**Background**
Operators of substations, tank farms and solar parks send people out day and night to read gauges, look for hot joints and check fences. They want a four-wheel rover that patrols alone, maps with a lidar on a mast, inspects with a visible and thermal camera, and recharges at a dock. We are a small robot builder and expect to make 60 a year.

**Goals**
- Carry 40 kg of customer equipment, also on a 50% slope.
- Reach at least 1.3 m/s on the level, and run 10 hours on a charge.
- Turn round within a 1.2 m aisle.
- Stay put on the slope when power fails, yet roll by hand when the battery is flat.
- Let one person change the battery without tools.
- Leave neither the lidar nor the inspection camera a blind sector wider than 20 degrees.

**Constraints**
- Width at most 750 mm, for site gates. Height at most 770 mm, for low pipework.
- Mass at most 85 kg without payload.
- Pass over stones 80 mm high lying between the tyres.
- Outdoor use from -10 to 45 °C, protected to IP55.
- An emergency stop within reach from either side.
- Payload plates have four M6 screws on 330 x 200 mm and two 6 mm dowels at opposite corners of 276 x 200 mm, on the same centre.
- The existing dock has two horizontal contacts 20 mm apart, centred 240 mm above the ground and floating 10 mm up or down.
- Works cost about €20,000, sensors included, with at most €10,000 for product-specific tooling. Two fitters assemble every rover by hand.

The designer's answer:

**What the slope and the turn ask of a wheel**

I size at the limits: 85 kg of rover and 40 kg of payload. A 50% slope is 26.6 degrees, so the pull is 125 x 9.81 x 0.447 = 548 N. On tyres of 315 mm that is 86 N m in all: 22 N m per wheel if four share it, and 43 N m if only the downhill pair grips.

Turning in a 1.2 m aisle rules out steered front wheels. At a 520 mm wheelbase and 35 degrees of lock, the turning radius is already 740 mm to the middle of the rear axle. Four steered wheels would turn on the spot, but need four more motors. I choose skid steering. Its price is tyre wear and torque, though a tyre can't ask for more than its grip. With 115 kg in all, that is 0.9 x 282 N x 0.1575 m = 40 N m on the level.

**A drive that disappears into the wheel**

One motor per side with chains would save two drives, but the chains would have to follow sprung wheels and be sealed. Four separate drives need no chains. From its drum's inboard face to the wheel flange each is 145 mm long. With the tyre wholly outboard of that flange, the rover would be 886 mm wide. So the 122 mm drum reaches into the 6 inch rim, and the width is 670 mm.

A frameless 48 V motor gives 1.4 N m. Through a 35:1 planetary reducer at 87% that makes 42.6 N m continuously, and the reducer allows 100 N m at peak. The wheel's 550 degrees/s gives 1.51 m/s. A spring-applied brake of 1.3 N m on the rotor shaft holds 1.3 x 35 = 45 N m at the wheel, enough for the downhill pair alone.

Wheel loads stay out of the gears. The output shaft runs in two 6005 bearings, 21 mm between centres. With its spring fully compressed a wheel carries about 630 N, and sliding sideways adds 570 N at the ground. The inner bearing then sees about 570 x 0.1575 / 0.021 + 630 x 28 / 21 = 5.1 kN, below its static rating of about 6.5 kN. Blows that also load the bump rubber are to be tested.

Drum, end bell and bearing carrier are turned from 6061. The shafts are 42CrMo4, and the output shaft's seal track is induction-hardened to at least 50 HRC. Motor, brake, reducer, encoder and bearings are bought.

**Keeping four tyres on the ground**

A rigid four-wheeler lifts a wheel on uneven ground and loses its share of the grip. Each drive therefore hangs on a 28 mm swing arm, 193 mm from pivot to axle. The wheel moves 28 mm up and 6 mm down. The spring stands over the axle at 15.6 N/mm, so the payload's 98 N per corner lowers the rover 6 mm.

The arm is milled from plate and alike on both faces, so one part fits every corner. It turns in two dry flanged bushes on a stainless stub axle. The stubs and the upper damper posts sit on an 8 mm side plate, which spreads their loads over sixteen screws in the chassis wall.

**A chassis built round the battery**

The 48 V, 40 Ah battery weighs 14 kg. Above the floor it would raise the centre of gravity and take the electronics' room. It goes into a folded 3 mm aluminium tub, 238 x 104 mm, and slides out through a rear hatch with four thumb screws. Ramped rails guide it. A sprung plunger holds it at home, and again 300 mm out, before it can tip.

The aluminium tray that closes the tub carries and cools the electronics. Two folded bulkheads stand on it and take the payload's screws, so the 40 kg reaches the chassis without loading the shell. On the nose, two copper bars in an acetal block meet the dock. Diodes keep them dead away from it.

**A shell for sixty a year**

An injection mould for a shell this size would cost several times the tooling budget. A folded metal shell would need sealed seams wherever its facets meet at a corner. Vacuum-formed ABS needs one simple tool for the shell and one for the floor pan. It asks for 3 degrees of draft and round edges, and the 3 mm walls need help at openings.

The flat deck and hoods are laser-cut aluminium and open the whole top for service. Between 20 and -10 °C the ABS shrinks about 0.9 mm more than the 540 mm deck, so their edge screws go into rubber well nuts. Small covers and frames are sintered PA12, which needs no tool.

**What lidar and camera hide from each other**

The lidar stands on a short mast at the front, and the pan-tilt camera 350 mm behind it, on a column of the same 88 mm. Raising the lidar's window above the camera head, tilted fully up, would take 70 mm, all the height left, and the downward beams would still strike the head. I accept the overlap: each hides about 16 degrees of the other's view. A depth camera in the nose covers the sector ahead.

The bought camera head has 1 N m for pan and 0.6 N m for tilt. Even with its 480 g tilting part wholly at the rim, tilt needs 0.48 x 9.81 x 0.038 = 0.18 N m. Panning both moving parts on the slope needs less.

**Water, cables and power**

O-rings of 2 mm in a 1.5 mm gap seal the drums. Behind each vent, a baffle and a sloped floor stop spray before the filter. Each motor cable loops inboard of its tyre between two glands, with slack for the arm.

Both stop buttons act through a safety relay: the drives ramp down, then the contactors drop out and the brakes close. If the battery fails there is no ramp, so speed is held to 0.5 m/s on slopes over 20%. Descending then returns most just below 20%, at full speed: 221 N x 1.51 m/s = 334 W. The brake resistor takes 600 W for a minute, or 36 kJ. The controller has to add up what the drives return and the battery doesn't take, which isn't in the model yet. At 30 kJ, after 90 s of such a descent on the resistor alone, it must ramp the rover down and hold it on its brakes until the resistor has cooled; how long that takes is to be tested.

**Order of build and service**

The end frames are welded to the tub, then rails and side plates go on. Drives are built on the bench, bolted to their arms and slid onto the stubs. Nose and tray follow, then the shell with its floor pan, the deck and hoods, the wheels, the battery and its hatch. A damper changes with its drive in place, because its lower pin draws out inboard.

**Check against the brief**

- Payload 40 kg: the springs take it on the level with 22 mm of bump left. The strength of the whole load path, and stability on the slope with a tall load, are to be tested. On the slope the need is missed until it is worked out how high a load may sit without tipping the rover in a downhill stop, which may cost a longer wheelbase.
- 50% slope: torque met on four wheels, 20 N m each at 115 kg against 42.6. On two wheels, 39.7 N m leaves 7%, without rolling resistance or the motors' heat at 45 °C; how long they bear that must be worked out before release. Grip to be tested.
- Speed: met, 1.51 m/s on the level against 1.3.
- Ten hours: 0.9 x 1920 Wh / 170 W = 10.2 h. Not shown: the 2% in hand rests on an estimated draw, which is to be measured on patrol. At -10 °C the cells give less than their rated charge, so there it takes a larger battery or a lower draw; to be tested.
- Turning: met if it turns about its middle, 1.07 m across the tyre corners; how far it wanders is to be tested.
- Holding without power: brake torque met, 45 N m against 39.7; grip to be tested. A back-up pack with its own cells releases the brakes for rolling, but the push needed against the gears is to be tested. The brakes close as soon as the pack's button on the tail is let go, or the rover could run off downhill.
- Battery change: met, by thumb screws and a plunger.
- Blind sectors: met with a bare deck, about 16 degrees each against 20; missed with a payload more than 120 mm high, which stands between lidar and camera and hides more. Does the buyer need such height, and so a second lidar and camera? Their 11 + 18 W, or 32 W through converters at 90%, would cut the run to 0.9 x 1920 Wh / 202 W = 8.6 h, so the battery would have to grow too.
- Width 670 mm against 750, height 700 mm against 770, mass 75 kg against 85: met.
- 80 mm stones: met, with 96 mm under the drums.
- IP55 and heat at 45 °C: to be tested. Charging below freezing: to be tested. Cells charged so cold can catch fire, so below 5 °C the battery refuses all charge, also from braking downhill, which is then left to the resistor. At the dock a 100 W heating film inside the battery warms it first. From -10 °C that takes 14 kg x 1 kJ/kg K x 15 K = 210 kJ, or 35 minutes, and longer by what the tub loses.
- Stops: met, one on each side of the deck, 140 mm in from the tyre's outer face and 540 mm above the ground.
- Payload pattern: met, with four M6 nuts on 330 x 200 mm and two 6 mm holes at opposite corners of 276 x 200 mm. The camera's column stands 21 mm behind the rear row of screws, where a flared foot 162 mm wide would reach 16 mm inside it. A whole plate may reach 12 mm past its screws before it covers the stop buttons' legends, and lies flat once the two spare screws in the deck are out. Dock: met unladen, the bars are centred at 242 mm against 240, give or take 10. At 236 mm laden, 6 mm is left for the tyres' squash and an off-centre load; both are to be worked out, and the contact block raised if they need more.
- Cost: not costed, neither the €20,000 nor the €10,000 of tooling; all pieces and both forming tools must be priced before release. Assembly by two fitters: hours and lifts not worked out, which a trial build has to show. Formed shell, laser-cut panels and one arm for all corners serve it.

Weak spots are kerbs, which the rear wheels may not climb from a standstill, long descents that heat the resistor, and tyre wear from turning.

The model below has neither a longer wheelbase nor a second lidar and camera. Next:

1. Work out how high a load may sit in a downhill stop, and the wheelbase with it; release waits for this.
2. Ask the buyer about tall equipment; release waits for the answer.
3. Work out how long two motors bear the slope at 45 °C, and price all pieces and both forming tools; release waits for both.

design.py (build123d, millimetres) builds the pieces and their assembly, and ends with product, the parts list, where each made piece names the folder of its shop programs. Its other words: bodies: what moves as one, the first standing still; joins: how the copies of a body hold; joints: a tree, each at 0 in the pose drawn; stops: copies that meet at the end of a range; loops: pins that close a linkage; couples: gears, screws, belts and cables; rolls: how it runs on the floor; springs: their two ends; cables: drawn only; order: each copy with the way it comes from, and how far; show: about six seconds of the product at work; along: threaded on before the wire is fixed; carries: the load of its use; yearly: how many are made in a year; spec: the ratings, loads, sizes and flows of such a product; drives: what moves each axis; tools: tool points with their payload. Part 1 of 5:

FILE: design.py
"""Outdoor inspection rover: four sprung, skid-steered wheel drives under a faceted shell, with a lidar mast.

x runs across, the nose points to -y, z is up.
"""
import functools
import math

from build123d import *


# ---- Stance
TRACK = 556
WHEELBASE = 520
TYRE_D = 315  # 4.10-6, 114 wide
AXLE_Y, AXLE_Z = WHEELBASE / 2, TYRE_D / 2
CORNERS = {"front left": (1, -1), "front right": (-1, -1), "rear left": (1, 1), "rear right": (-1, 1)}  # signs of x and y
PLAY, BEARING_PRESS = 0.05, 0.01  # of a pilot in its bore; of a bearing's ring on its seat
CLEAR = {3: 3.4, 4: 4.5, 5: 5.5, 6: 6.6, 8: 9}  # clearance holes, ISO 273
PITCH = {3: 0.5, 4: 0.7, 5: 0.8, 6: 1, 8: 1.25, 16: 1.5, 18: 1}
SUNK = 2.24  # countersunk head over thread diameter, ISO 10642
CLINCH = {4: (5.4, 7.9, 2), 5: (6.4, 8.7, 2), 6: (8.7, 11, 4)}  # self-clinching nuts: hole, body, height
RAIL_TAP, BLOCK_TAP, BAR_TAP, CAP_TAP, STUB_TAP, POST_TAPS = 10, 10, 7.5, 9, 16, (14, 13)  # depths of blind threads
NECK_TAP, BRAKE_TAP, BELL_TAP, REDUCER_TAP = 13.5, 6, 10, 9.5
GASKET_T, GASKET_GAP = 1.5, 1  # foam, free and squeezed
SEAL_T, SEAL_GAP = 1, 0.8  # flat rubber under a fitting's head, free and squeezed
WASHER = {4: (9, 4.3, 0.8), 5: (10, 5.3, 1)}  # ISO 7089, and the same in nylon: outside, bore, thickness
PANEL_NUT = {(10, 0.75): (12, 2), (12, 1): (14, 2), (16, 1): (19, 2.5), (16, 1.5): (19, 3), (19, 1): (22, 3)}  # by thread and pitch: hexagon, height
LARGE_WASHER, BONDED_SEAL = (12, 4.3, 1), (9, 5.7, 1)  # ISO 7093 M4; M5
SLEEVE, TAPPING_PILOT = (6, 4.2, 4), 2.3  # brass spacer that takes a screw's load past plastic; for a 2.9 screw

# ---- Chassis
SHEET_T, BEND_R = 3, 4
TUB_W, TUB_H, TUB_Z = 238, 104, 188
TUB_HALF, TUB_LIP = 370, 27  # half length, return flange
TUB_TOP = TUB_Z + TUB_H
FRAME_W, FRAME_T = 246, 10
FRAME_WINDOW = (210, 70)
EAR = [(FRAME_W / 2, 245), (152, 274), (152, TUB_TOP)]  # gusset that carries a towing eye
EYE_X, EYE_Z, EYE_TILT = 137, 279, 45
PLATE_Z = TUB_Z + TUB_H / 2
PLATE_Y = TUB_HALF + FRAME_T + GASKET_GAP
PLATE_NOTCH, RELIEF_DEEP = (88, 31), 1.2  # where the nose plate steps back
PLATE_SCREWS = [(x, z) for x in (-68, 68, 0) for z in (-43, 43)] + [(x, z) for x in (-116, 116) for z in (-19.5, 19.5)]
HATCH_T, HATCH_SCREWS = 5, PLATE_SCREWS[:4]
FITTING_X, PILOT_LAMP_D, SOCKET_D = 87, 10, 16
BLOCK, BLOCK_Z = (130, 56, 16), 2  # contact block, and its rise over the plate's middle
BAR, BAR_PITCH, BAR_SUNK, BAR_SCREW_X = (90, 12, 12), 20, 10, 30
BAR_ROWS, BAR_Z, BAR_SEAT, CHANNEL = (-BAR_PITCH / 2, BAR_PITCH / 2), BLOCK[2] - BAR_SUNK - 1, (BAR[0] + 0.3, BAR[1] + 0.3), (BAR[1] + 3, 1)
BEVEL, BAR_BEVEL = 2, 1
BLOCK_SCREWS = [(x, y) for x in (-56, 56) for y in (-21, 21)]
BLOCK_WINDOW, BLOCK_GASKET = (90, 36), (100, 46)  # the nose plate's opening round the live screws, and its seal
BAR_RING_CORD, BAR_RING_SEAT = 1.5, (9.8, 1.2)  # O-ring round each sleeve, and its recess
SIDE_T, SIDE_Z, SIDE_FOOT, SIDE_END, SIDE_EAR = 8, 195, 240, 300, 22  # side plates
SIDE_ROWS = {205: (50, 120, 175, 225), 275: (50, 120, 200, 280)}  # near the tub's corners, round the axles and under the posts
SIDE_SCREWS = [(way * y, z) for z, row in SIDE_ROWS.items() for way in (-1, 1) for y in row]
RAIL_X, RAIL_Y, RAIL_SCREWS = (-60, 45), (-250, 368), (-220, 45, 310)  # battery rails, set unevenly, so that the battery goes in one way only
RAIL = [(10, 0), (10, 15), (5, 15), (5, 18), (8, 18), (8, 21)]  # half of their T section
RAIL_RAMP = (22, 3)  # length and fall of the shoulders' lead-in, which starts below the frame's sill
RAIL_POINT, RAIL_TIP = 25, 2  # length of the head's point, and half width of its tip
BATTERY, BATTERY_Y = (204, 628, 68), -255
GRIP, GRIP_BAR = (110, 36, 54), 10  # the battery's handle: pocket, and the bar across its upper part
LATCH_Y, LATCH_THREAD, LATCH_PIN, LATCH_DEEP, LATCH_TRAVEL = 335, 12, 6, 16, 7  # sprung plunger in the tub's wall
LATCH_HOLES = (0, 300)  # it drops into the battery at home, and again this far out, before the battery can tip
DIODES, DIODES_AT = ((36, 70, 20), [(0, -28), (0, 28)], 3), (70, -315)  # between the charging inlets and the battery
DRAIN_D, TUB_DRAINS, TRAY_DRAINS = 8, [(-70, -330), (0, 345)], [(-160, 0), (160, 0)]  # one-way valves in the floors
BRACKET, BRACKET_SCREW = (90, 40, 72), (30, 26)  # width, foot, height of the plug bracket
PLUG, PLUG_Z, PLUG_SCREW_X = (70, 24, 18), 48, 27  # battery plug
POLE_X, POLE_D, POLE_OUT = (-9, -2), 4, 10  # its two power pins, and how far they stand into the battery
PAD = (180, 56, 12)  # the hatch squeezes it by a third

# ---- Tray and what it carries
TRAY_TOP = TUB_TOP + SHEET_T
TUNNEL_X, TUNNEL_Y, WING_X, WING_Y = 115, 384, 286, 132
TRAY_SCREWS = [(x, way * y) for x in (-102, 102) for way in (-1, 1) for y in (35, 75, 165, 275, 345)]
WING_STUDS = [(sx * 272, sy * 42) for sx, sy in CORNERS.values()]  # under the shell's shoulders
FLOOR_STUDS = [(sx * x, sy * y) for sx, sy in CORNERS.values() for x, y in ((240, 118), (101, 145), (101, 262), (101, 362))] + [(0, way * 370) for way in (-1, 1)] + WING_STUDS
FLOOR_HOLE = SLEEVE[0] + 2  # lets the floor pan grow in the heat
TRAY_HOLE_Y, TRAY_HOLE_D, TRAY_COLLAR = -345, 30, 8
BULKHEAD_T, BULKHEAD_R, BULKHEAD_W, BULKHEAD_Y, BULKHEAD_LIP = 2, 2.5, 496, 84, 26
BULKHEAD_SCREW_Y, BULKHEAD_FEET, BULKHEAD_HEADS = 100, (-190, -60, 60, 190), (-220, -110, 110, 220)
BULKHEAD_MOUNT_X, BULKHEAD_MOUNT_Z = 45, (105, 165)
BULKHEAD_SHIM = 1.5  # picked from 0.5 to 3, to bring the bulkheads level with the shell's seat
BULKHEAD_Z = TRAY_TOP + BULKHEAD_SHIM
HOLDER, HOLDER_X, HOLDER_SCREWS, HOLDER_SLOT = (58, 16, 8), 90, (6, 18), (30, 5.4, 2.6)  # loom holder; its slot's start, width and mouth
LOOM_Z = {"signal": 376, "supply": 393, "safety": 453}
UNITS = {  # bought units, on studs, so that each comes off from above: size, holes in the foot, sockets, places
    "Servo drive": ((110, 64, 30), [(-62, -22), (62, 22)], 5, [(197 * sx, 42 * sy) for sx, sy in CORNERS.values()]),
    "Computer": ((170, 120, 55), [(x, y) for x in (-70, 70) for y in (-67, 67)], 6, [(0, 0)]),
    "Inertial unit": ((40, 40, 16), [(-27, 0), (27, 0)], 1, [(0, -138)]),
    "Contactor": ((62, 40, 56), [(0, -27), (0, 27)], 3, [(-55, -302), (55, -302)]),
    "Converter 24 V": ((64, 100, 28), [(-20, -57), (20, 57)], 3, [(-56, 285)]),
    "Converter 12 V": ((64, 100, 28), [(-20, -57), (20, 57)], 3, [(56, 285)]),
    "Safety relay": ((24, 120, 80), [(0, -67), (0, 67)], 9, [(0, 290)]),
    "Brake release pack": ((36, 90, 48), [(0, -52), (0, 52)], 2, [(-107, 0)]),
}
FOOT_T, FOOT_EDGE = 2, 6
ROW_HOLES, ROUTER_Z = [(-BULKHEAD_MOUNT_X, 0), (BULKHEAD_MOUNT_X, 0)], sum(BULKHEAD_MOUNT_Z) / 2
ROUTER = ((130, 90, 40), [(x, z - ROUTER_Z) for z in BULKHEAD_MOUNT_Z for x, _ in ROW_HOLES], 6)
RESISTOR, AMPLIFIER = ((160, 60, 32), ROW_HOLES, 1), ((110, 40, 24), ROW_HOLES, 4)
SOCKET, SOCKET_PITCH = (10, 10, 6), 20
BOARD_T, BOARD_CORNER, BOARD_INSET, STANDOFF_D, STANDOFF_L = 1.6, 3, 5, 4.2, 12
POWER_BOARD, POWER_BOARD_Y = (150, 100), -218
IO_BOARD, IO_BOARD_Y = (120, 80), 178
LIGHT_BOARD, LIGHT_LEAD_X, LIGHT_SCREWS = (100, 12), -34, [(-46, 0), (46, 0)]
POWER_PLUGS = {"battery": (-38, -34), "contactors": (0, -34), "precharge": (4, -10),
               **{name: (19 * (k - 3), 34) for k, name in enumerate(("24 V", "12 V", "front right", "rear right", "chopper", "rear left", "front left"))}}
IO_PLUGS = {"safety": (-27, -33), "USB": (-8, -33), "12 V": (42, -33), "switches": (0, 33), "battery": (53, -24), "pilot lamp": (-53, -24),
            **{f"{name} {side}": (sx * x, y) for side, sx in (("left", 1), ("right", -1))
               for name, x, y in (("front range", 53, -8), ("spot", 53, 8), ("front light", 53, 24), ("rear light", 42, 33), ("rear range", 28, 33), ("fan", 14, 33))}}

# ---- Suspension
PIVOT_Y, PIVOT_Z = 85, 240
ARM_X, ARM_W = 140, 28
ARM_HUB_R, ARM_BOSS_R, ARM_HEAD_R, ARM_HEAD_Z = 30, 24, 22, 32.5
ARM_PIVOT = (AXLE_Y - PIVOT_Y, PIVOT_Z - AXLE_Z)
ARM_WINDOW = (0.3, 0.76, 22)  # from and to along the arm, and width
GROOVE_W, GROOVE_DEEP, GROOVE_PITCH, GROOVES, GROOVE_CUTTER = 2, 3, 5.5, 4, 40
DROOP, BUMP = 2, 9  # degrees from the unladen stance: 6 down and 28 up at the wheel
BUSH_D, BUSH_OD, BUSH_L, BUSH_FLANGE, BUSH_T = 25, 28, 11.5, 35, 1.5  # flanged composite bush, ISO 3547
STUB_COLLAR, STUB_PILOT, STUB_PCD, STUB_END_PLAY, STUB_FILLET = 48, 20, 35, 0.2, 1.2
STUB_COLLAR_L = ARM_X - BUSH_T - TUB_W / 2 - SIDE_T
STUB_L = STUB_COLLAR_L + ARM_W + 2 * BUSH_T + STUB_END_PLAY
WASHER_D, WASHER_T, WASHER_BEVEL = 36, 6, 1.5
SHOCK_EYE_Z, SHOCK_L = 38.5, 135  # lower eye over the axle; eye to eye, unladen
PIN_D, PIN_L, EYE_OD, EYE_W = 8, 10, 16, 9.6  # shoulder screw ISO 7379, and how far it stands out
PIN_BORE, PIN_SUNK = PIN_D + 0.03, 6  # the shoulder is sunk, so that the thread takes no bending
LOWER_PIN_L, LOWER_PIN_PLAY, EYE_SPACER = 40, 0.5, (14, 8.2, 5.5)  # dowel ISO 8735, drawn out inboard by its thread
SHOCK_X, SHOCK_Z = ARM_X + ARM_W + PIN_L / 2, AXLE_Z + SHOCK_EYE_Z
POST_Z, POST_L, POST_D = SHOCK_Z + SHOCK_L, ARM_X + ARM_W - TUB_W / 2 - SIDE_T, (30, 16)
SPRING_OD, SPRING_WIRE, SPRING_COILS, SPRING_L, SPRING_Z = 46, 4.5, 3.75, 60, 31  # open wound, to leave room for the stroke
SPRING_FREE = 67.5  # 15.6 N/mm: 117 N as drawn, which is a corner's sprung weight, 22 N at full droop and 550 N at full bump
DAMPER_BORE, ROD_D, PISTON_Z, PISTON_H, DAMPER_Z, DAMPER_NECK = 18, 8, 84, 6, 73, 12
COLLAR_THREAD, BUMP_RUBBER = (SPRING_Z - 7, SPRING_Z + 6), (22, 14)  # the collar sets 3 either way; the rubber takes the last 6 of the stroke
CAP_W, CAP_T, CAP_SCREWS, CAP_CHANNEL = 42, 11, [(-14, 24.5), (14, 24.5)], 5


def lower_eye(angle):
    """Where the damper's lower eye lies in the arm's plane when the arm has risen by this angle."""
    return Vector(*ARM_PIVOT) + (Vector(0, SHOCK_EYE_Z) - Vector(*ARM_PIVOT)).rotate(Axis.Z, -angle)


DAMPER_LINES = [Vector(0, SHOCK_EYE_Z + SHOCK_L) - lower_eye(angle) for angle in (-DROOP, BUMP)]
STROKE = [SHOCK_L - line.length for line in DAMPER_LINES]
DAMPER_SWING = [math.degrees(math.atan2(line.X, line.Y)) for line in DAMPER_LINES]

# ---- Wheel drive; its z runs outward from the drum's inboard face
DRUM_X, DRUM_D, NECK_D = 184, 122, 56
NECK_Z = ARM_X + ARM_W - DRUM_X
NECK_PILOT, NECK_PCD, DOWEL_D, ENCODER_BORE, ENCODER_TAP = 26, 38, 6, 18, 9
DOWEL_HOLE, DOWEL_DEEP = DOWEL_D + 0.1, 7
BELL_T, BELL_TOP, BELL_PCD, BELL_SCREWS = 3.5, 11.5, 113, 8
BELL_CLOCK = 5  # degrees that one screw stands off its pitch, so that the drum fits one way only
DRUM_BORE, DRUM_END = 104, 98
RING_CORD, RING_GROOVE, RING_ROOT = 2, 2.6, 101  # O-ring 101 x 2, squeezed by a quarter
PORT_Z, GLAND_Z, GLAND_FLAT, GLAND_SPOT, GLAND_D, MOTOR_CABLE = 13, 25, 59.5, 23, 16, 9
GLAND_DEEP, GLAND_H, GLAND_SEAL = 8, 25, 20  # length of its thread, height over its seat, diameter of its seal
PORT_D, PORT_PITCH, PORT_L = 8, 1, 8  # taper plug DIN 906
FRICTION_D, FRICTION_T = 59, 1.5
BRAKE_D, BRAKE_L, BRAKE_PCD, BRAKE_ANGLES = 56, 14.5, 50, (90, 210, 330)
BRAKE_HUB_L, BRAKE_HEX, DISC_PLAY = 10, 12, 0.15  # the disc floats on the hub's hexagon
STATOR_D, STATOR_BORE, STATOR_Z, STACK_L, WINDING_L, WINDING_D, SLOTS = 85, 63, 41, 13, 5.5, 80.6, 18
MAGNET_BORE, AIR_GAP, POLES, MAGNET_ENDS = 51, 0.6, 20, (-2, STACK_L + 0.5)
HUB_Z, HUB_END, HUB_BORE, HUB_PRESS, KNURL = 39, 58, 12, 0.04, (48, 54)
WEB_Z, REDUCER_Z, REDUCER_END, REDUCER_PCD, REDUCER_SCREWS, RATIO = 61, 68, 90, 92, 6, 35
REAR_BEARING, FRONT_BEARING, WHEEL_BEARING = (8, 22, 7), (10, 22, 6), (25, 47, 12)  # 608, 6900, 6005
SHAFT_D, SHAFT_START, SUN_END, SUN_FLAT = 8, -10, 76, 4
SLIP, FLOAT = 0.02, 0.5  # of the rotor shaft in its bearings; the rear one locates it, and it floats in the front one
SHAFT_PITCH, SHAFT_RELIEF = 1, (6.5, -2, 0)  # M8 x 1 for the encoder's magnet nut; root and ends of its relief
KEY, KEY_DEEP = (2, 2, 8), 1.2  # DIN 6885 A
HEX_AF, HEX_Z, NUT_Z, NUT_L = 17, 77, 88, 7  # lock nut KM5
INNER_Z, OUTER_Z = NUT_Z + NUT_L, 116  # the two wheel bearings
SEAL, SEAL_Z = (30, 47, 7), 129  # DIN 3760 AS
CARRIER_T, CARRIER_NOSE, CARRIER_END = 9, 58, 136
FLANGE_D, FLANGE_Z, FLANGE_END, WHEEL_PCD, WHEEL_PILOT, DISC_T = 74, 137, 145, 54, 30, 6
TYRE_Z, BEAD_R, RIM_W = TRACK / 2 - DRUM_X, 76.2, 80  # 6 inch rim
CARCASS = [(87, 40), (110, 53), (125, 50), (138, 42), (146, 29), (149.5, 0)]  # radius, half width
TYRE_ROOM = [(87, 34), (108, 46), (120, 44), (131, 36), (137, 24), (140, 0)]
LUG_L, LUG_PITCHES, LUG_PHASE = 26, 12, 13
LUGS = [(0, 157, 0, 0, 33, 11), (0.5, 154, 28, 11, 33, 15), (0, 139, 47.5, 52, 26, 9), (0.5, 122, 55, 78, 18, 7)]  # share of a pitch, radius, across, lean, width, depth

# ---- Shell
WALL, LEDGE_W, RIM = 3, 20, 4
DRAFT, EDGE_R, PAN_R = 3, 6, 8  # upright facets lean, and edges are round, to come off the forming tool
NOSE, DECK_HALF = 425, 230
DECK_Z, DECK_X, SHELL_X, SHOULDER_Z, SKIRT_Z = 507, 274, 305, 465, 309
BROW = (196, 424)  # corners of the fascia, from the top down
CHEEK_X, CHEEK_Z = 217, (381, 356)
CHIN_X, CHIN_Z, CHIN_Y = 177, (331, 302), 397
HOOD_KNEE, KNEE_Y, CORNER_Y, CORNER_Z = 280, 310, 306, 430
ARCH, ARCH_R, WELL_R = [(408, CHEEK_Z[1]), (342, 377), (300, 365), (200, 360), (WING_Y + 2, 335)], 60, 10
WELL_Y, FLOOR_Z, FLOOR_W, FLOOR_R = 372, TRAY_TOP + GASKET_GAP, 20, 8
WELL_NUT_HOLE, WELL_NUT_HEAD = 8, 11  # M4; its head is as high as the squeezed gasket, and its rubber lets the shell grow against deck and hoods
LAP, LAP_GAP = (290, 15, 6), 0.35  # half length, height and thickness of the strips that lap the seam of shell and pan
HOOD_T, DECK_T = 2, 4
HOOD_RUN = math.hypot(NOSE - DECK_HALF, DECK_Z - BROW[1])
KNEE_RUN = HOOD_RUN * (KNEE_Y - DECK_HALF) / (NOSE - DECK_HALF)
HOOD_SCREWS = [(x, -13) for x in (-260, -140, 0, 140, 260)] + [(-232, -139), (232, -139)] + [(x, 12 - HOOD_RUN) for x in (-145, 0, 145)]
DECK_SCREWS = [(x, y) for x in (-262, 262) for y in (-205, -70, 70, 205)] + [(x, y) for y, row in ((-221, (-140, 140)), (221, (-140, -80, 80, 140))) for x in row]
LEDGE_BAND, LEDGE_EYE, HOOD_BAND_Y = 4, 17, -7  # gaskets on the shell's thin ledge: their width, their eyes round the well nuts, and the top of the hood's
INLAY, INLAY_Y, SEAM = (56, 63), 128, 2  # the mast's plate: half width, and at its flared front; its rear edge; the gap round it
INLAY_SCREWS = [(way * x, y) for way in (-1, 1) for x, y in ((45, -221), (47, -201), (47, -137))]
GUTTER, GUTTER_OPENING = (84, -209, -111), (38, -144)  # half width, front and rear of the plate under that seam; half width and rear of its opening
GUTTER_SCREWS = [(x, y) for x in (-72, 72) for y in (-195, -122)]
PAYLOAD_POINTS = [(-67, -30), (67, -30)]
FLANGE_X, FLANGE_DOWEL_X, FLANGE_SHIM = 165, 138, (12, 6.1, GASKET_GAP)  # payload flange: four M6 on 330 x 200 into the bulkheads, and two holes 6 H7
OVAL_Z, BEZEL, BEZEL_T, BEZEL_RIM, BEZEL_FLOOR, OVAL_OPENING, WINDOW_T = 380.5, (216, 86), 7.5, 5, 4, (184, 52), 3
OVAL_GASKET, BEZEL_LAND = (190, 58), (206, 69)  # in a rebate on each face of the bezel; what bears on the fascia's flat
OVAL_SCREWS = [(-98, 0), (98, 0)] + [(x, z) for x in (-65, 0, 65) for z in (-32, 32)]
WINDOW_WEEPS, WEEP_D = [(-32.5, -32), (32.5, -32)], 2.5  # between the lower screws, outside the gasket
CAMERA, CAMERA_SEAT, CAMERA_SCREW_X, CAMERA_COLLAR = (80, 20, 25), 18, 22.5, (88, 28)
USB_SOCKET, USB_WAY = (8.4, 2.6, 6), (20, 11)  # USB-C, and the opening for its 12.35 x 6.5 plug
VENT_X, VENT, VENT_PITCH, VENTS = 134, (39, 3.5), 10, 4
LAMP_X, LAMP_Z, LAMP_D, LAMP_THREAD = 199, 370, 22, 16
SONAR_X, SONAR_Z, SONAR_D, SONAR_HOLE, SONAR_BODY = 133.5, 346, 26, 18.3, 15
STRIP, STRIP_AT, STRIP_T = (93, 10), (77, 24), 3
STRIP_SLOT = (STRIP[0] + 4.4, STRIP[1] + 0.8)  # routed from the end, so that its own ends slant
LIGHT_FRAME_T, LIGHT_WINDOW = 10, (78, 7)
STRIP_WELL = WALL + LIGHT_FRAME_T + BOARD_T
GRILLE_D, GRILLE_AT, GRILLE_Z, GRILLE_HOLE, SPEAKER_D = 38, 24, 399, 32, 28
FILTER, FAN, FAN_T, FAN_PITCH = (42, 37, 6), 50, 10, 40  # the mat's last size is its corners' radius
FAN_SCREWS = [(way * FAN_PITCH / 2, -way * FAN_PITCH / 2) for way in (-1, 1)]
FILTER_T, TRAP_WALL, TRAP_RISE, TRAP_SLOPE = 8, 2, 5, 10  # water trap behind each vent: its middle over the vent's, and its floor's slope in degrees
BAFFLE, BAFFLE_LIP, WEEP, TRAP_BACK = (12, 18), 3, 3, 22  # the baffle's depth and top
TRAP_DEEP = TRAP_BACK + TRAP_WALL + FILTER_T
FLANGE, FLANGE_T = (BEZEL[0] - 6, 72), 8  # behind each bezel
ENTRY_X, ENTRY_Y, ENTRY_Z, ENTRY_DEEP = 184, 185, 316, 12  # gland for each drive's motor cable and socket for its encoder's, inboard of the tyre
LOOP_R, LOOP_Z = 70, 312  # the motor cable's bend over the drum, and its top
ENCODER_PLUG = (12, 15, 32, 4)  # thread, diameter, length, cable
BUTTONS, BUTTON_D = (-66, -22, 22, 66), 19  # main switch, start, reset, brake release
MAST_Y, MAST_D, MAST_H, LIDAR_PLATE_T = -185, 88, 91.5, 8
MAST_BORE, MAST_PCD, LIDAR_PCD, ROOF_T, LIDAR_PAD_T = 58, 68, 44, 8, 0.5
MAST_RING, RING_T, RING_GAP = (83, 77), 3, 2  # foam rings, free and in their grooves
LIDAR = (21, 61, 11)  # heights of base, window and cap
MIC_Z, MIC_D, MIC_BODY = 74, 20, 12
FITTING_DEEP, BUTTON_DEEP, LAMP_DEEP, MIC_DEEP, SPEAKER_DEEP, STOP_DEEP, ANTENNA_DEEP = 20, 28, 22, 14, 11, 30, 14  # behind their faces
CABLE_HOLE, DECK_HOLE = 16, 20
PEDESTAL_Y, PEDESTAL_H = 165, 77  # behind a whole plate on the payload flange
PAN_D, PAN_H, TILT_Z, HEAD_D, HEAD_W, YOKE_T = 84, 16, 72, 76, 62, 12
STOP_AT, STOP_HEAD, STOP_RISE, STOP_THREAD, LEGEND_D = (195, -126), 24, 32, 16, 45
ANTENNA_AT, ANTENNA_D, ANTENNA_THREAD = (222, 180), 54, 12

UP = (Align.CENTER, Align.CENTER, Align.MIN)
DOWN = (Align.CENTER, Align.CENTER, Align.MAX)


# ======== Features that many pieces share
def polar(d, angles):
    return [(d / 2 * math.cos(math.radians(a)), d / 2 * math.sin(math.radians(a))) for a in angles]


def both_sides(half):
    """A closed outline from its right half."""
    return half + [(-x, y) for x, y in reversed(half) if x]


def board_holes(size):
    return [(sx * (size[0] / 2 - BOARD_INSET), sy * (size[1] / 2 - BOARD_INSET)) for sx in (-1, 1) for sy in (-1, 1)]


def face_at(x, y, z, way):
    return Plane((x, y, z), z_dir=way).location


NECK_SCREWS = polar(NECK_PCD, range(45, 360, 90))
DOWEL_AT = (0, -NECK_PCD / 2)
STUB_SCREWS = polar(STUB_PCD, range(45, 360, 90))
BELL_HOLES = polar(BELL_PCD, [(k + 0.5) * 360 / BELL_SCREWS + BELL_CLOCK * (k == 0) for k in range(BELL_SCREWS)])
BRAKE_HOLES = polar(BRAKE_PCD, BRAKE_ANGLES)
REDUCER_HOLES = polar(REDUCER_PCD, range(0, 360, 360 // REDUCER_SCREWS))
WHEEL_HOLES = polar(WHEEL_PCD, range(45, 360, 90))
MAST_HOLES, LIDAR_HOLES = (polar(d, (90, 210, 330)) for d in (MAST_PCD, LIDAR_PCD))


def revolved(profile):
    """A round body about z from its (radius, z) section."""
    with BuildPart(mode=Mode.PRIVATE) as body:
        with BuildSketch(Plane.XZ):
            Polygon(*profile, align=None)
        revolve(axis=Axis.Z)
    return body.part


def ring(outer, inner, low, high):
    return revolved([(inner / 2, low), (outer / 2, low), (outer / 2, high), (inner / 2, high)])


def washer(outer, inner, thickness):
    return ring(outer, inner, 0, thickness)


def drill_depth(d, depth):
    """The tap drill goes three pitches past the thread."""
    return depth + 3 * PITCH[d]


@functools.cache
def tapped(d, depth):
    """A blind tapped hole from z = 0 down: the thread at its major diameter, then the tap drill's hole."""
    core = (d - PITCH[d]) / 2
    return revolved([(0, 0), (d / 2, 0), (d / 2, -depth), (core, -depth), (core, -drill_depth(d, depth)), (0, -drill_depth(d, depth))])


@functools.cache
def countersunk(d, through):
    """A clearance hole from z = 0 down, countersunk for ISO 10642."""
    r, head = CLEAR[d] / 2, SUNK * d / 2
    return revolved([(0, 0), (head, 0), (r, r - head), (r, -through), (0, -through)])


def belt(circles):
    """The outline that a taut band makes round these (centre, radius), counter-clockwise."""
    ways = []
    for (a, r), (b, s) in zip(circles, circles[1:] + circles[:1]):
        step = Vector(b) - Vector(a)
        ways.append(step.normalized().rotate(Axis.Z, -math.degrees(math.acos((r - s) / step.length))))
    with BuildSketch(mode=Mode.PRIVATE) as outline:
        with BuildLine():
            for k, (centre, r) in enumerate(circles):
                after, s = circles[(k + 1) % len(circles)]
                TangentArc(Vector(centre) + ways[k - 1] * r, Vector(centre) + ways[k] * r, tangent=ways[k - 1].rotate(Axis.Z, 90))
                Line(Vector(centre) + ways[k] * r, Vector(after) + ways[k] * s)
        make_face()
    return outline.sketch


# ======== Chassis
def make_tub():
    """Folded channel with return flanges; origin in the middle of its underside."""
    with BuildPart() as tub:
        with BuildSketch(Plane.XZ):
            with Locations((0, TUB_H / 2)):
                RectangleRounded(TUB_W, TUB_H, BEND_R + SHEET_T)
                RectangleRounded(TUB_W - 2 * SHEET_T, TUB_H - 2 * SHEET_T, BEND_R, mode=Mode.SUBTRACT)
            with Locations((0, TUB_H)):
                Rectangle(TUB_W - 2 * TUB_LIP, 4 * SHEET_T, mode=Mode.SUBTRACT)
        extrude(amount=TUB_HALF, both=True)
        with Locations(*[(x, y, TUB_H) for x, y in TRAY_SCREWS]):
            Hole(CLINCH[4][0] / 2, SHEET_T)
        with Locations(*[face_at(0, y, z - TUB_Z, (1, 0, 0)) for y, z in SIDE_SCREWS]):
            Cylinder(CLINCH[6][0] / 2, TUB_W, mode=Mode.SUBTRACT)
        with Locations(face_at(TUB_W / 2, LATCH_Y, TUB_H / 2, (1, 0, 0))):
            Hole(LATCH_HOLE / 2, SHEET_T)
        for d, places in TUB_FLOOR_HOLES:
            with Locations(*[(x, y, SHEET_T) for x, y in places]):
                Hole(d / 2, SHEET_T)
    return tub.part


RAIL_HOLES = [(x, y) for x in RAIL_X for y in RAIL_SCREWS]
BRACKET_HOLES = [(x, BATTERY_Y - BRACKET_SCREW[1]) for x in (-BRACKET_SCREW[0], BRACKET_SCREW[0])]
DIODE_HOLES = [(DIODES_AT[0] + x, DIODES_AT[1] + y) for x, y in DIODES[1]]
TUB_FLOOR_HOLES, LATCH_HOLE = [(CLEAR[4], RAIL_HOLES + DIODE_HOLES), (CLEAR[5], BRACKET_HOLES), (DRAIN_D, TUB_DRAINS)], LATCH_THREAD + 0.4
EYES = [(x, EYE_Z - PLATE_Z) for x in (-EYE_X, EYE_X)]


def make_end_frame():
    """Welded tight to each end of the tub; its ears carry the towing eyes."""
    with BuildPart() as frame:
        with BuildSketch() as outline:
            Polygon(*both_sides([(FRAME_W / 2, -TUB_H / 2)] + [(x, z - PLATE_Z) for x, z in EAR]), align=None)
            fillet(outline.vertices(), 3)
            RectangleRounded(*FRAME_WINDOW, 4, mode=Mode.SUBTRACT)
        extrude(amount=FRAME_T)
        with Locations(*PLATE_SCREWS):
            Hole(5 / 2)
        with Locations(*EYES):
            Hole(8 / 2)
    return frame.part


def end_cover(screws, hole=CLEAR[5]):
    """Outline of the nose plate, the hatch and their gaskets."""
    with BuildSketch(mode=Mode.PRIVATE) as cover:
        RectangleRounded(FRAME_W, TUB_H - 1, 3)
        with Locations(*screws):
            Circle(hole / 2, mode=Mode.SUBTRACT)
    return cover.sketch


BAR_SCREWS = [(x, y) for y in BAR_ROWS for x in (-BAR_SCREW_X, BAR_SCREW_X)]


def plate_reliefs():
    """The nose plate steps back at its upper corners."""
    with BuildSketch(mode=Mode.PRIVATE) as reliefs:
        with Locations(*[(sx * (PLATE_NOTCH[0] + 25), PLATE_NOTCH[1] + 17) for sx in (-1, 1)]):
            RectangleRounded(50, 34, 4.5)
    return reliefs.sketch


def make_nose_plate():
    with BuildPart() as plate:
        with BuildSketch():
            add(end_cover(PLATE_SCREWS))
            with Locations((-FITTING_X, 0)):
                Circle(PILOT_LAMP_D / 2 + 0.1, mode=Mode.SUBTRACT)
            with Locations((FITTING_X, 0)):
                Circle(SOCKET_D / 2 + 0.1, mode=Mode.SUBTRACT)
            with Locations((0, BLOCK_Z)):
                RectangleRounded(*BLOCK_WINDOW, 6, mode=Mode.SUBTRACT)
                with Locations(*BLOCK_SCREWS):
                    Circle(CLEAR[4] / 2, mode=Mode.SUBTRACT)
        extrude(amount=SHEET_T)
        extrude(Plane.XY.offset(SHEET_T) * plate_reliefs(), -RELIEF_DEEP, mode=Mode.SUBTRACT)
    return plate.part


def make_hatch():
    with BuildPart() as hatch:
        extrude(end_cover(HATCH_SCREWS), HATCH_T)
    return hatch.part


def end_gasket(screws):
    """A washer lies in each of its holes, and sets the squeeze."""
    with BuildPart(mode=Mode.PRIVATE) as gasket:
        with BuildSketch():
            add(end_cover(screws, WASHER[5][0] + 0.2))
            RectangleRounded(*FRAME_WINDOW, 4, mode=Mode.SUBTRACT)
        extrude(amount=GASKET_T)
    return gasket.part


def make_nose_gasket():
    return end_gasket(PLATE_SCREWS)


def make_hatch_gasket():
    return end_gasket(HATCH_SCREWS)


def make_block_gasket():
    with BuildPart() as gasket:
        with BuildSketch():
            RectangleRounded(*BLOCK_GASKET, 8)
            RectangleRounded(*BLOCK_WINDOW, 6, mode=Mode.SUBTRACT)
        extrude(amount=GASKET_T)
    return gasket.part


def block_rebate():
    with BuildSketch(mode=Mode.PRIVATE) as rebate:
        RectangleRounded(BLOCK_GASKET[0] + 0.4, BLOCK_GASKET[1] + 0.4, 8)
    return rebate.sketch


def make_battery_pad():
    with BuildPart() as pad:
        with BuildSketch():
            RectangleRounded(*PAD[:2], 20)
        extrude(amount=PAD[2])
    return pad.part


def make_contact_block():
    """Insulates the two docking bars from each other and from the nose."""
    with BuildPart() as block:
        with BuildSketch():
            RectangleRounded(*BLOCK[:2], 4)
        extrude(amount=BLOCK[2])
        chamfer(block.edges().group_by(Axis.Z)[-1], BEVEL)
        with Locations((0, 0, BLOCK[2])), GridLocations(0, BAR_PITCH, 1, 2):
            Box(BLOCK[0], *CHANNEL, align=DOWN, mode=Mode.SUBTRACT)  # leads the dock's contacts in
        with BuildSketch(Plane.XY.offset(BLOCK[2])):
            with GridLocations(0, BAR_PITCH, 1, 2):
                SlotOverall(*BAR_SEAT)
        extrude(amount=BAR_Z - BLOCK[2], mode=Mode.SUBTRACT)
        with Locations(*[(x, y, BAR_Z) for x, y in BAR_SCREWS]):
            CounterBoreHole(SLEEVE[0] / 2 + 0.1, BAR_RING_SEAT[0] / 2, BAR_RING_SEAT[1])
        extrude(block_rebate(), GASKET_GAP, mode=Mode.SUBTRACT)
        with Locations(*[face_at(x, y, 0, (0, 0, -1)) for x, y in BLOCK_SCREWS]):
            add(tapped(4, BLOCK_TAP), mode=Mode.SUBTRACT)
    return block.part


def make_contact_bar():
    with BuildPart() as bar:
        with BuildSketch():
            SlotOverall(*BAR[:2])
        extrude(amount=BAR[2])
        chamfer(bar.edges().group_by(Axis.Z)[-1], BAR_BEVEL)
        with Locations(*[face_at(x, 0, 0, (0, 0, -1)) for x in (-BAR_SCREW_X, BAR_SCREW_X)]):
            add(tapped(4, BAR_TAP), mode=Mode.SUBTRACT)
    return bar.part


def make_side_plate():
    """Carries the stub axles and shock posts of one side; drawn in the rover's y and z, inboard face at z = 0."""
    top = POST_Z + POST_D[0] / 2 + 2
    with BuildPart() as plate:
        with BuildSketch() as outline:
            Polygon(*both_sides([(SIDE_FOOT, SIDE_Z), (SIDE_END, TUB_TOP - 30), (AXLE_Y + SIDE_EAR, top), (AXLE_Y - SIDE_EAR, top), (AXLE_Y - 2.5 * SIDE_EAR, TUB_TOP)]), align=None)
            fillet(outline.vertices(), 10)
            with Locations(*SIDE_SCREWS):
                Circle(CLEAR[6] / 2, mode=Mode.SUBTRACT)
            with Locations((-PIVOT_Y, PIVOT_Z), (PIVOT_Y, PIVOT_Z)):
                Circle(STUB_PILOT / 2, mode=Mode.SUBTRACT)
        extrude(amount=SIDE_T)
        for d, places in SIDE_SUNK.items():
            with Locations(*[face_at(y, z, 0, (0, 0, -1)) for y, z in places]):
                add(countersunk(d, SIDE_T), mode=Mode.SUBTRACT)
    return plate.part


SIDE_SUNK = {6: [(y + u, PIVOT_Z + v) for y in (-PIVOT_Y, PIVOT_Y) for u, v in STUB_SCREWS], 8: [(-AXLE_Y, POST_Z), (AXLE_Y, POST_Z)]}


def rail_head():
    """The rail's head from above; it ends in a point just short of the ramp."""
    half, tip = RAIL[-1][0], RAIL_Y[1] - RAIL_RAMP[0] - 2
    return both_sides([(half, RAIL_Y[0]), (half, tip - RAIL_POINT), (RAIL_TIP, tip)])


def make_rail():
    """The battery's lined slots slide on two of these, which grow as the tub does; the ramp lifts it off the sill, then the point centres it."""
    (width, shoulder), (run, fall), end = RAIL[1], RAIL_RAMP, RAIL_Y[1]
    with BuildPart() as rail:
        with BuildSketch(Plane.XZ.offset(-end)):
            Polygon(*both_sides(RAIL), align=None)
        extrude(amount=end - RAIL_Y[0])
        with BuildSketch(Plane.XY.offset(shoulder)):
            Rectangle(2 * width, end, align=(Align.CENTER, Align.MIN))
            Polygon(*rail_head(), align=None, mode=Mode.SUBTRACT)
        extrude(amount=RAIL[-1][1], mode=Mode.SUBTRACT)
        with BuildSketch(Plane.YZ):
            Polygon((end - run, shoulder), (end, shoulder - fall), (end, shoulder), align=None)
        extrude(amount=width, both=True, mode=Mode.SUBTRACT)
        with Locations(*[face_at(0, y, 0, (0, 0, -1)) for y in RAIL_SCREWS]):
            add(tapped(4, RAIL_TAP), mode=Mode.SUBTRACT)
    return rail.part


def plug_cutouts():
    with BuildSketch(mode=Mode.PRIVATE) as cutouts:
        with Locations((0, PLUG_Z)):
            SlotOverall(40, 16)
            with GridLocations(2 * PLUG_SCREW_X, 0, 2, 1):
                Circle(CLEAR[4] / 2)
    return cutouts.sketch


def make_plug_bracket():
    """Stops the battery and holds its plug; origin at the heel."""
    with BuildPart() as bracket:
        with BuildSketch(Plane.YZ) as section:
            Polygon((0, 0), (0, BRACKET[2]), (-SHEET_T, BRACKET[2]), (-SHEET_T, SHEET_T), (-BRACKET[1], SHEET_T), (-BRACKET[1], 0), align=None)
            fillet(section.vertices().sort_by_distance((0, 0, 0))[1], BEND_R)
            fillet(section.vertices().sort_by_distance((0, 0, 0))[0], BEND_R + SHEET_T)
        extrude(amount=BRACKET[0] / 2, both=True)
        with Locations(*[(x, y - BATTERY_Y, SHEET_T) for x, y in BRACKET_HOLES]):
            Hole(CLINCH[5][0] / 2, SHEET_T)
        extrude(Plane.XZ * plug_cutouts(), SHEET_T, mode=Mode.SUBTRACT)
    return bracket.part


def unit_studs(name):
    return [(x + u, y + v) for x, y in UNITS[name][3] for u, v in UNITS[name][1]]


STANDOFFS = [(x, y + at) for size, at in ((POWER_BOARD, POWER_BOARD_Y), (IO_BOARD, IO_BOARD_Y)) for x, y in board_holes(size)]
BULKHEAD_STUDS = [(x, y) for y in (-BULKHEAD_SCREW_Y, BULKHEAD_SCREW_Y) for x in BULKHEAD_FEET]
UNIT_STUDS = [p for name in UNITS for p in unit_studs(name)]


def footprint(inset=0):
    """The cross that the tray and the floor pan make between the wheel wells."""
    half = [(TUNNEL_X, -TUNNEL_Y), (TUNNEL_X, -WING_Y), (WING_X, -WING_Y), (WING_X, WING_Y), (TUNNEL_X, WING_Y), (TUNNEL_X, TUNNEL_Y)]
    with BuildSketch(mode=Mode.PRIVATE) as cross:
        Polygon(*both_sides([(x - inset, y - math.copysign(inset, y)) for x, y in half]), align=None)
    return cross.sketch


def make_tray():
    """Closes the tub, and carries and cools the electronics."""
    with BuildPart() as tray:
        with BuildSketch() as outline:
            add(footprint())
            fillet(outline.vertices(), 0.5 * SHEET_T)
            for d, places in ((4, BULKHEAD_STUDS + UNIT_STUDS + FLOOR_STUDS), (STANDOFF_D, STANDOFFS), (TRAY_HOLE_D, [(0, TRAY_HOLE_Y)]), (DRAIN_D, TRAY_DRAINS)):
                with Locations(*places):
                    Circle(d / 2, mode=Mode.SUBTRACT)
        extrude(amount=SHEET_T)
        with Locations(*[(x, y, SHEET_T) for x, y in TRAY_SCREWS]):
            add(countersunk(4, SHEET_T), mode=Mode.SUBTRACT)
    return tray.part


BULKHEAD_H = DECK_Z - DECK_T - GASKET_GAP - BULKHEAD_Z
BULKHEAD_TOP_HOLES = [(CLINCH[4][0], BULKHEAD_HEADS), (CLINCH[6][0], (-FLANGE_X, FLANGE_X))]
BULKHEAD_MOUNTS = [(x, z) for z in BULKHEAD_MOUNT_Z for x in (-BULKHEAD_MOUNT_X, BULKHEAD_MOUNT_X)]


def bulkhead_cutouts():
    with BuildSketch(mode=Mode.PRIVATE) as cutouts:
        with Locations((0, 50)):
            SlotOverall(170, 64)
        with Locations((-170, BULKHEAD_H / 2), (170, BULKHEAD_H / 2)):
            RectangleRounded(110, 150, 20)
        with Locations(*BULKHEAD_MOUNTS):
            Circle(CLEAR[4] / 2)
        with Locations(*[(way * (HOLDER_X + x), z - BULKHEAD_Z) for way in (-1, 1) for x in HOLDER_SCREWS for z in LOOM_Z.values()]):
            Circle(CLEAR[3] / 2)
    return cutouts.sketch


def make_bulkhead():
    """Channel that takes the payload from the deck down to the tray; its web's back lies at y = 0."""
    with BuildPart() as bulkhead:
        with BuildSketch(Plane.YZ):
            with Locations((BULKHEAD_LIP, BULKHEAD_H / 2)):
                RectangleRounded(2 * BULKHEAD_LIP, BULKHEAD_H, BULKHEAD_R + BULKHEAD_T)
                RectangleRounded(2 * (BULKHEAD_LIP - BULKHEAD_T), BULKHEAD_H - 2 * BULKHEAD_T, BULKHEAD_R, mode=Mode.SUBTRACT)
                Rectangle(BULKHEAD_LIP, BULKHEAD_H, align=(Align.MIN, Align.CENTER), mode=Mode.SUBTRACT)
        extrude(amount=BULKHEAD_W / 2, both=True)
        extrude(Plane.XZ * bulkhead_cutouts(), -BULKHEAD_T, mode=Mode.SUBTRACT)
        for z, d, row in ((BULKHEAD_T, CLEAR[4], BULKHEAD_FEET), *((BULKHEAD_H, *holes) for holes in BULKHEAD_TOP_HOLES)):
            with Locations(*[(x, BULKHEAD_SCREW_Y - BULKHEAD_Y, z) for x in row]):
                Hole(d / 2, BULKHEAD_T)
    return bulkhead.part


def make_bulkhead_shim():
    with BuildPart() as shim:
        with BuildSketch():
            RectangleRounded(BULKHEAD_W, 2 * (BULKHEAD_SCREW_Y - BULKHEAD_Y) - 10, 2)
            with Locations(*[(x, 0) for x in BULKHEAD_FEET]):
                Circle(CLEAR[5] / 2, mode=Mode.SUBTRACT)
        extrude(amount=BULKHEAD_SHIM)
    return shim.part


def make_loom_holder():
    """A fork that reaches into a bulkhead's window; the cables are pushed in past its lips, and tied to it."""
    (length, width, thickness), (start, slot, mouth) = HOLDER, HOLDER_SLOT
    with BuildPart() as holder:
        with BuildSketch():
            RectangleRounded(length, width, 2, align=(Align.MIN, Align.CENTER))
            half = [(start, slot / 2), (length - 3, slot / 2), (length - 2, mouth / 2), (length, slot / 2)]
            Polygon(*[(x, -y) for x, y in half], *half[::-1], align=None, mode=Mode.SUBTRACT)
            with Locations(*[(x, 0) for x in HOLDER_SCREWS]):
                Circle(TAPPING_PILOT / 2, mode=Mode.SUBTRACT)
        extrude(amount=thickness)
    return holder.part


def bare_board(size, holes):
    with BuildPart(mode=Mode.PRIVATE) as board:
        with BuildSketch():
            RectangleRounded(*size, BOARD_CORNER)
            with Locations(*holes):
                Circle(3.2 / 2, mode=Mode.SUBTRACT)
        extrude(amount=BOARD_T)
    return board.part


def make_power_board():
    return bare_board(POWER_BOARD, board_holes(POWER_BOARD))


def make_io_board():
    return bare_board(IO_BOARD, board_holes(IO_BOARD))


def make_light_board():
    return bare_board(LIGHT_BOARD, LIGHT_SCREWS)


# ======== Suspension
def arm_outline():
    return belt([((0, 0), ARM_HUB_R), (ARM_PIVOT, ARM_BOSS_R), ((0, ARM_HEAD_Z), ARM_HEAD_R)])


def arm_window():
    start, end = (Vector(0, 8) + (Vector(*ARM_PIVOT) - Vector(0, 8)) * share for share in ARM_WINDOW[:2])
    with BuildSketch(mode=Mode.PRIVATE) as window:
        SlotCenterPoint((start + end) / 2, end, ARM_WINDOW[2])
    return window.sketch


ARM_BORES = [((0, 0), NECK_PILOT), (ARM_PIVOT, BUSH_OD)]
GROOVE_PATH_R = ARM_HEAD_R - GROOVE_DEEP + GROOVE_CUTTER / 2
GROOVE_Z = [(k - (GROOVES - 1) / 2) * GROOVE_PITCH - GROOVE_W / 2 for k in range(GROOVES)]


def make_swing_arm():
    """The same on both faces, so that one arm fits all four corners; origin on the wheel's axis."""
    with BuildPart() as arm:
        with BuildSketch():
            add(arm_outline())
            add(arm_window(), mode=Mode.SUBTRACT)
            for d, places in ((NECK_PILOT, [(0, 0)]), (BUSH_OD, [ARM_PIVOT]), (CLEAR[6], NECK_SCREWS), (DOWEL_HOLE, [DOWEL_AT]), (PIN_D, [(0, SHOCK_EYE_Z)])):
                with Locations(*places):
                    Circle(d / 2, mode=Mode.SUBTRACT)
        extrude(amount=ARM_W / 2, both=True)
        with BuildSketch(*[Plane.XY.offset(z) for z in GROOVE_Z]):  # ribs on the head
            SlotArc(CenterArc((0, ARM_HEAD_Z), GROOVE_PATH_R, 90, 90), GROOVE_CUTTER)
        extrude(amount=GROOVE_W, mode=Mode.SUBTRACT)
        for way in (1, -1):
            with Locations(*[face_at(x, y, way * ARM_W / 2, (0, 0, way)) for x, y in CAP_SCREWS]):
                add(tapped(4, CAP_TAP), mode=Mode.SUBTRACT)
            for at, d in ARM_BORES:
                with Locations(face_at(*at, way * ARM_W / 2, (0, 0, way))):
                    Cone(d / 2 - 0.5, d / 2 + 0.5, 1, align=DOWN, mode=Mode.SUBTRACT)
    return arm.part


def make_encoder_cap():
    """Covers the encoder and the drive's screws on the arm's inboard face, which lies at z = 0, and shuts the lower shock pin in."""
    with BuildPart() as cap:
        with BuildSketch():
            RectangleRounded(CAP_W, CAP_W, 7)
            Rectangle(CAP_W, ARM_HEAD_Z, align=(Align.CENTER, Align.MIN))
            with Locations((0, ARM_HEAD_Z)):
                Circle(CAP_W / 2)
        extrude(amount=CAP_T)
        with BuildSketch(Plane.XY.offset(1), Plane.XY.offset(1 + GROOVE_PITCH)):
            SlotArc(CenterArc((0, ARM_HEAD_Z), CAP_W / 2, 0, 180), 2 * GROOVE_DEEP)
        extrude(amount=GROOVE_W, mode=Mode.SUBTRACT)
        with BuildSketch():
            RectangleRounded(CAP_W - 4, CAP_W - 4, 5)
            Rectangle(CAP_CHANNEL, ARM_HEAD_Z + CAP_W, align=(Align.CENTER, Align.MIN))  # open, so that the encoder's cable lies in with its plug on
        extrude(amount=CAP_T - 2.5, mode=Mode.SUBTRACT)
        with Locations((0, -CAP_W / 2)):
            Box(4, 6, 2, align=UP, mode=Mode.SUBTRACT)  # drain
        with Locations(*[(x, y, CAP_T) for x, y in CAP_SCREWS]):
            CounterBoreHole(CLEAR[4] / 2, 4, 2.5)
    return cap.part


def stub_profile():
    pilot, collar, journal = (STUB_PILOT - 0.03) / 2, STUB_COLLAR / 2, (BUSH_D - PLAY) / 2
    return [(pilot - 0.5, 1 - SIDE_T), (pilot, 1.5 - SIDE_T), (pilot, 0), (collar - 0.5, 0), (collar, 0.5), (collar, STUB_COLLAR_L - 0.5), (collar - 0.5, STUB_COLLAR_L),
            (journal, STUB_COLLAR_L), (journal, STUB_L - 1), (journal - 0.5, STUB_L)]


def solid_round(profile):
    return revolved([(0, profile[0][1]), *profile, (0, profile[-1][1])])

def make_stub_axle():
    with BuildPart() as axle:
        add(solid_round(stub_profile()))
        fillet(axle.edges().filter_by(GeomType.CIRCLE).filter_by_position(Axis.Z, STUB_COLLAR_L - 0.1, STUB_COLLAR_L + 0.1).sort_by(SortBy.RADIUS)[0], STUB_FILLET)
        with Locations(*STUB_SCREWS):
            Cylinder(6 / 2, STUB_COLLAR_L, align=UP, mode=Mode.SUBTRACT)
        with Locations((0, 0, STUB_L)):
            add(tapped(8, STUB_TAP), mode=Mode.SUBTRACT)
    return axle.part


def make_axle_washer():
    with BuildPart() as washer:
        Cylinder(WASHER_D / 2, WASHER_T, align=UP)
        chamfer(washer.edges().group_by(Axis.Z)[-1], WASHER_BEVEL)
        with Locations((0, 0, WASHER_T)):
            add(countersunk(8, WASHER_T), mode=Mode.SUBTRACT)
    return washer.part


def post_profile():
    foot, tip = POST_D[0] / 2, POST_D[1] / 2
    return [(foot, 0), (foot, 6), (tip, POST_L - 14), (tip, POST_L - 0.5), (tip - 0.5, POST_L)]


def make_shock_post():
    with BuildPart() as post:
        add(solid_round(post_profile()))
        with Locations(face_at(0, 0, 0, (0, 0, -1))):
            add(tapped(8, POST_TAPS[0]), mode=Mode.SUBTRACT)
        with Locations((0, 0, POST_L - PIN_SUNK)):
            add(tapped(6, POST_TAPS[1]), mode=Mode.SUBTRACT)
            Cylinder(PIN_BORE / 2, PIN_SUNK, align=UP, mode=Mode.SUBTRACT)
        Cylinder((6 - PITCH[6]) / 2, POST_L, align=UP, mode=Mode.SUBTRACT)
    return post.part


def make_spring():
    with BuildPart() as spring:
        Cylinder(SPRING_OD / 2, SPRING_L, align=UP)
        Cylinder(SPRING_OD / 2 - SPRING_WIRE, SPRING_L, align=UP, mode=Mode.SUBTRACT)
    return spring.part


# ======== Wheel drive
BELL_GROOVE_Z = BELL_T + 0.8
REAR_BEARING_Z = BELL_TOP - FRICTION_T - REAR_BEARING[2]
SPIGOT_R, BELL_BORE = (DRUM_BORE - PLAY) / 2, ENCODER_BORE - PITCH[ENCODER_BORE]


def bell_profiles():
    """Outside and bore of the end bell, from the arm outward, without the seal's groove."""
    pilot, start, seat, floor = (NECK_PILOT - PLAY) / 2, NECK_Z - 4, (REAR_BEARING[1] - BEARING_PRESS) / 2, BELL_TOP - FRICTION_T
    outside = [(pilot - 0.5, start), (pilot, start + 0.5), (pilot, NECK_Z), (NECK_D / 2 - 0.5, NECK_Z), (NECK_D / 2, NECK_Z + 0.5), (NECK_D / 2, -1.5), (NECK_D / 2 + 1.5, 0),
               (DRUM_D / 2 - 0.8, 0), (DRUM_D / 2, 0.8), (DRUM_D / 2, BELL_T), (SPIGOT_R, BELL_T), (SPIGOT_R, BELL_TOP - 0.4), (SPIGOT_R - 0.4, BELL_TOP)]
    bore = [(BELL_BORE / 2, start), (BELL_BORE / 2, REAR_BEARING_Z), (seat, REAR_BEARING_Z), (seat, floor - 0.5), (seat + 0.5, floor), (FRICTION_D / 2 + 0.5, floor), (FRICTION_D / 2 + 0.5, BELL_TOP)]
    return outside, bore


def make_end_bell():
    """Bolts the drive to its arm, and carries the rear bearing, the brake and the encoder."""
    outside, bore = bell_profiles()
    with BuildPart() as bell:
        add(revolved(outside + bore[::-1]))
        add(ring(DRUM_BORE, RING_ROOT, BELL_GROOVE_Z, BELL_GROOVE_Z + RING_GROOVE), mode=Mode.SUBTRACT)
        with Locations((0, 0, outside[0][1])):  # the encoder screws in
            Cylinder(ENCODER_BORE / 2, ENCODER_TAP, align=UP, mode=Mode.SUBTRACT)
        with Locations(*BELL_HOLES):
            Hole(CLEAR[4] / 2)
        with Locations(*[face_at(x, y, NECK_Z, (0, 0, -1)) for x, y in NECK_SCREWS]):
            add(tapped(6, NECK_TAP), mode=Mode.SUBTRACT)
        with Locations((*DOWEL_AT, NECK_Z)):
            Cylinder(DOWEL_D / 2, DOWEL_DEEP, align=UP, mode=Mode.SUBTRACT)
        with Locations(*[(x, y, BELL_TOP - FRICTION_T) for x, y in BRAKE_HOLES]):
            add(tapped(3, BRAKE_TAP), mode=Mode.SUBTRACT)
    return bell.part


def drum_profiles():
    """Outside and bore of the motor drum, from the end bell outward."""
    r, bore, seat, shoulder, bearing = DRUM_D / 2, DRUM_BORE / 2, (STATOR_D + PLAY) / 2, WINDING_D / 2 + 1, (FRONT_BEARING[1] - BEARING_PRESS) / 2
    outside = [(r, BELL_T), (r, DRUM_END - 1), (r - 1, DRUM_END)]
    inboard = [(bore + 0.5, BELL_T), (bore, BELL_T + 0.7), (bore, STATOR_Z - 3), (seat + 0.5, STATOR_Z - 3), (seat, STATOR_Z - 2), (seat, STATOR_Z + STACK_L), (shoulder, STATOR_Z + STACK_L),
               (shoulder, WEB_Z), (bearing + 0.5, WEB_Z), (bearing, WEB_Z + 0.5), (bearing, WEB_Z + FRONT_BEARING[2]), (ENCODER_BORE / 2, WEB_Z + FRONT_BEARING[2])]
    outboard = [(ENCODER_BORE / 2, REDUCER_Z), (bore, REDUCER_Z), (bore, DRUM_END - 1.5), (bore + 0.7, DRUM_END)]
    return outside, inboard, outboard


def make_drum():
    """Houses brake and stator on one side of its web, and the reducer on the other."""
    outside, inboard, outboard = drum_profiles()
    with BuildPart() as drum:
        add(revolved(outside + (inboard + outboard)[::-1]))
        with Locations(*[face_at(x, y, BELL_T, (0, 0, -1)) for x, y in BELL_HOLES]):
            add(tapped(4, BELL_TAP), mode=Mode.SUBTRACT)
        with Locations(*[(x, y, REDUCER_Z) for x, y in REDUCER_HOLES]):
            add(tapped(5, REDUCER_TAP), mode=Mode.SUBTRACT)
        with Locations(face_at(0, 0, PORT_Z, (1, 0, 0))):
            Cylinder(PORT_D / 2, DRUM_D + 2, mode=Mode.SUBTRACT)  # plugged ports for gauging the brake's gap
        with Locations(face_at(0, GLAND_FLAT, GLAND_Z, (0, 1, 0))):
            Cylinder(GLAND_SPOT / 2, 5, align=UP, mode=Mode.SUBTRACT)
            Hole(GLAND_D / 2, 12)
    return drum.part


def make_friction_plate():
    """The brake rubs on it, and it shuts the rear bearing in."""
    with BuildPart() as plate:
        with BuildSketch():
            Circle(FRICTION_D / 2)
            Circle(ENCODER_BORE / 2, mode=Mode.SUBTRACT)
            with Locations(*BRAKE_HOLES):
                Circle(CLEAR[3] / 2, mode=Mode.SUBTRACT)
        extrude(amount=FRICTION_T)
    return plate.part


CENTRE_D = 2.5  # centre hole
KEY_Z = BELL_TOP + BRAKE_HUB_L / 2
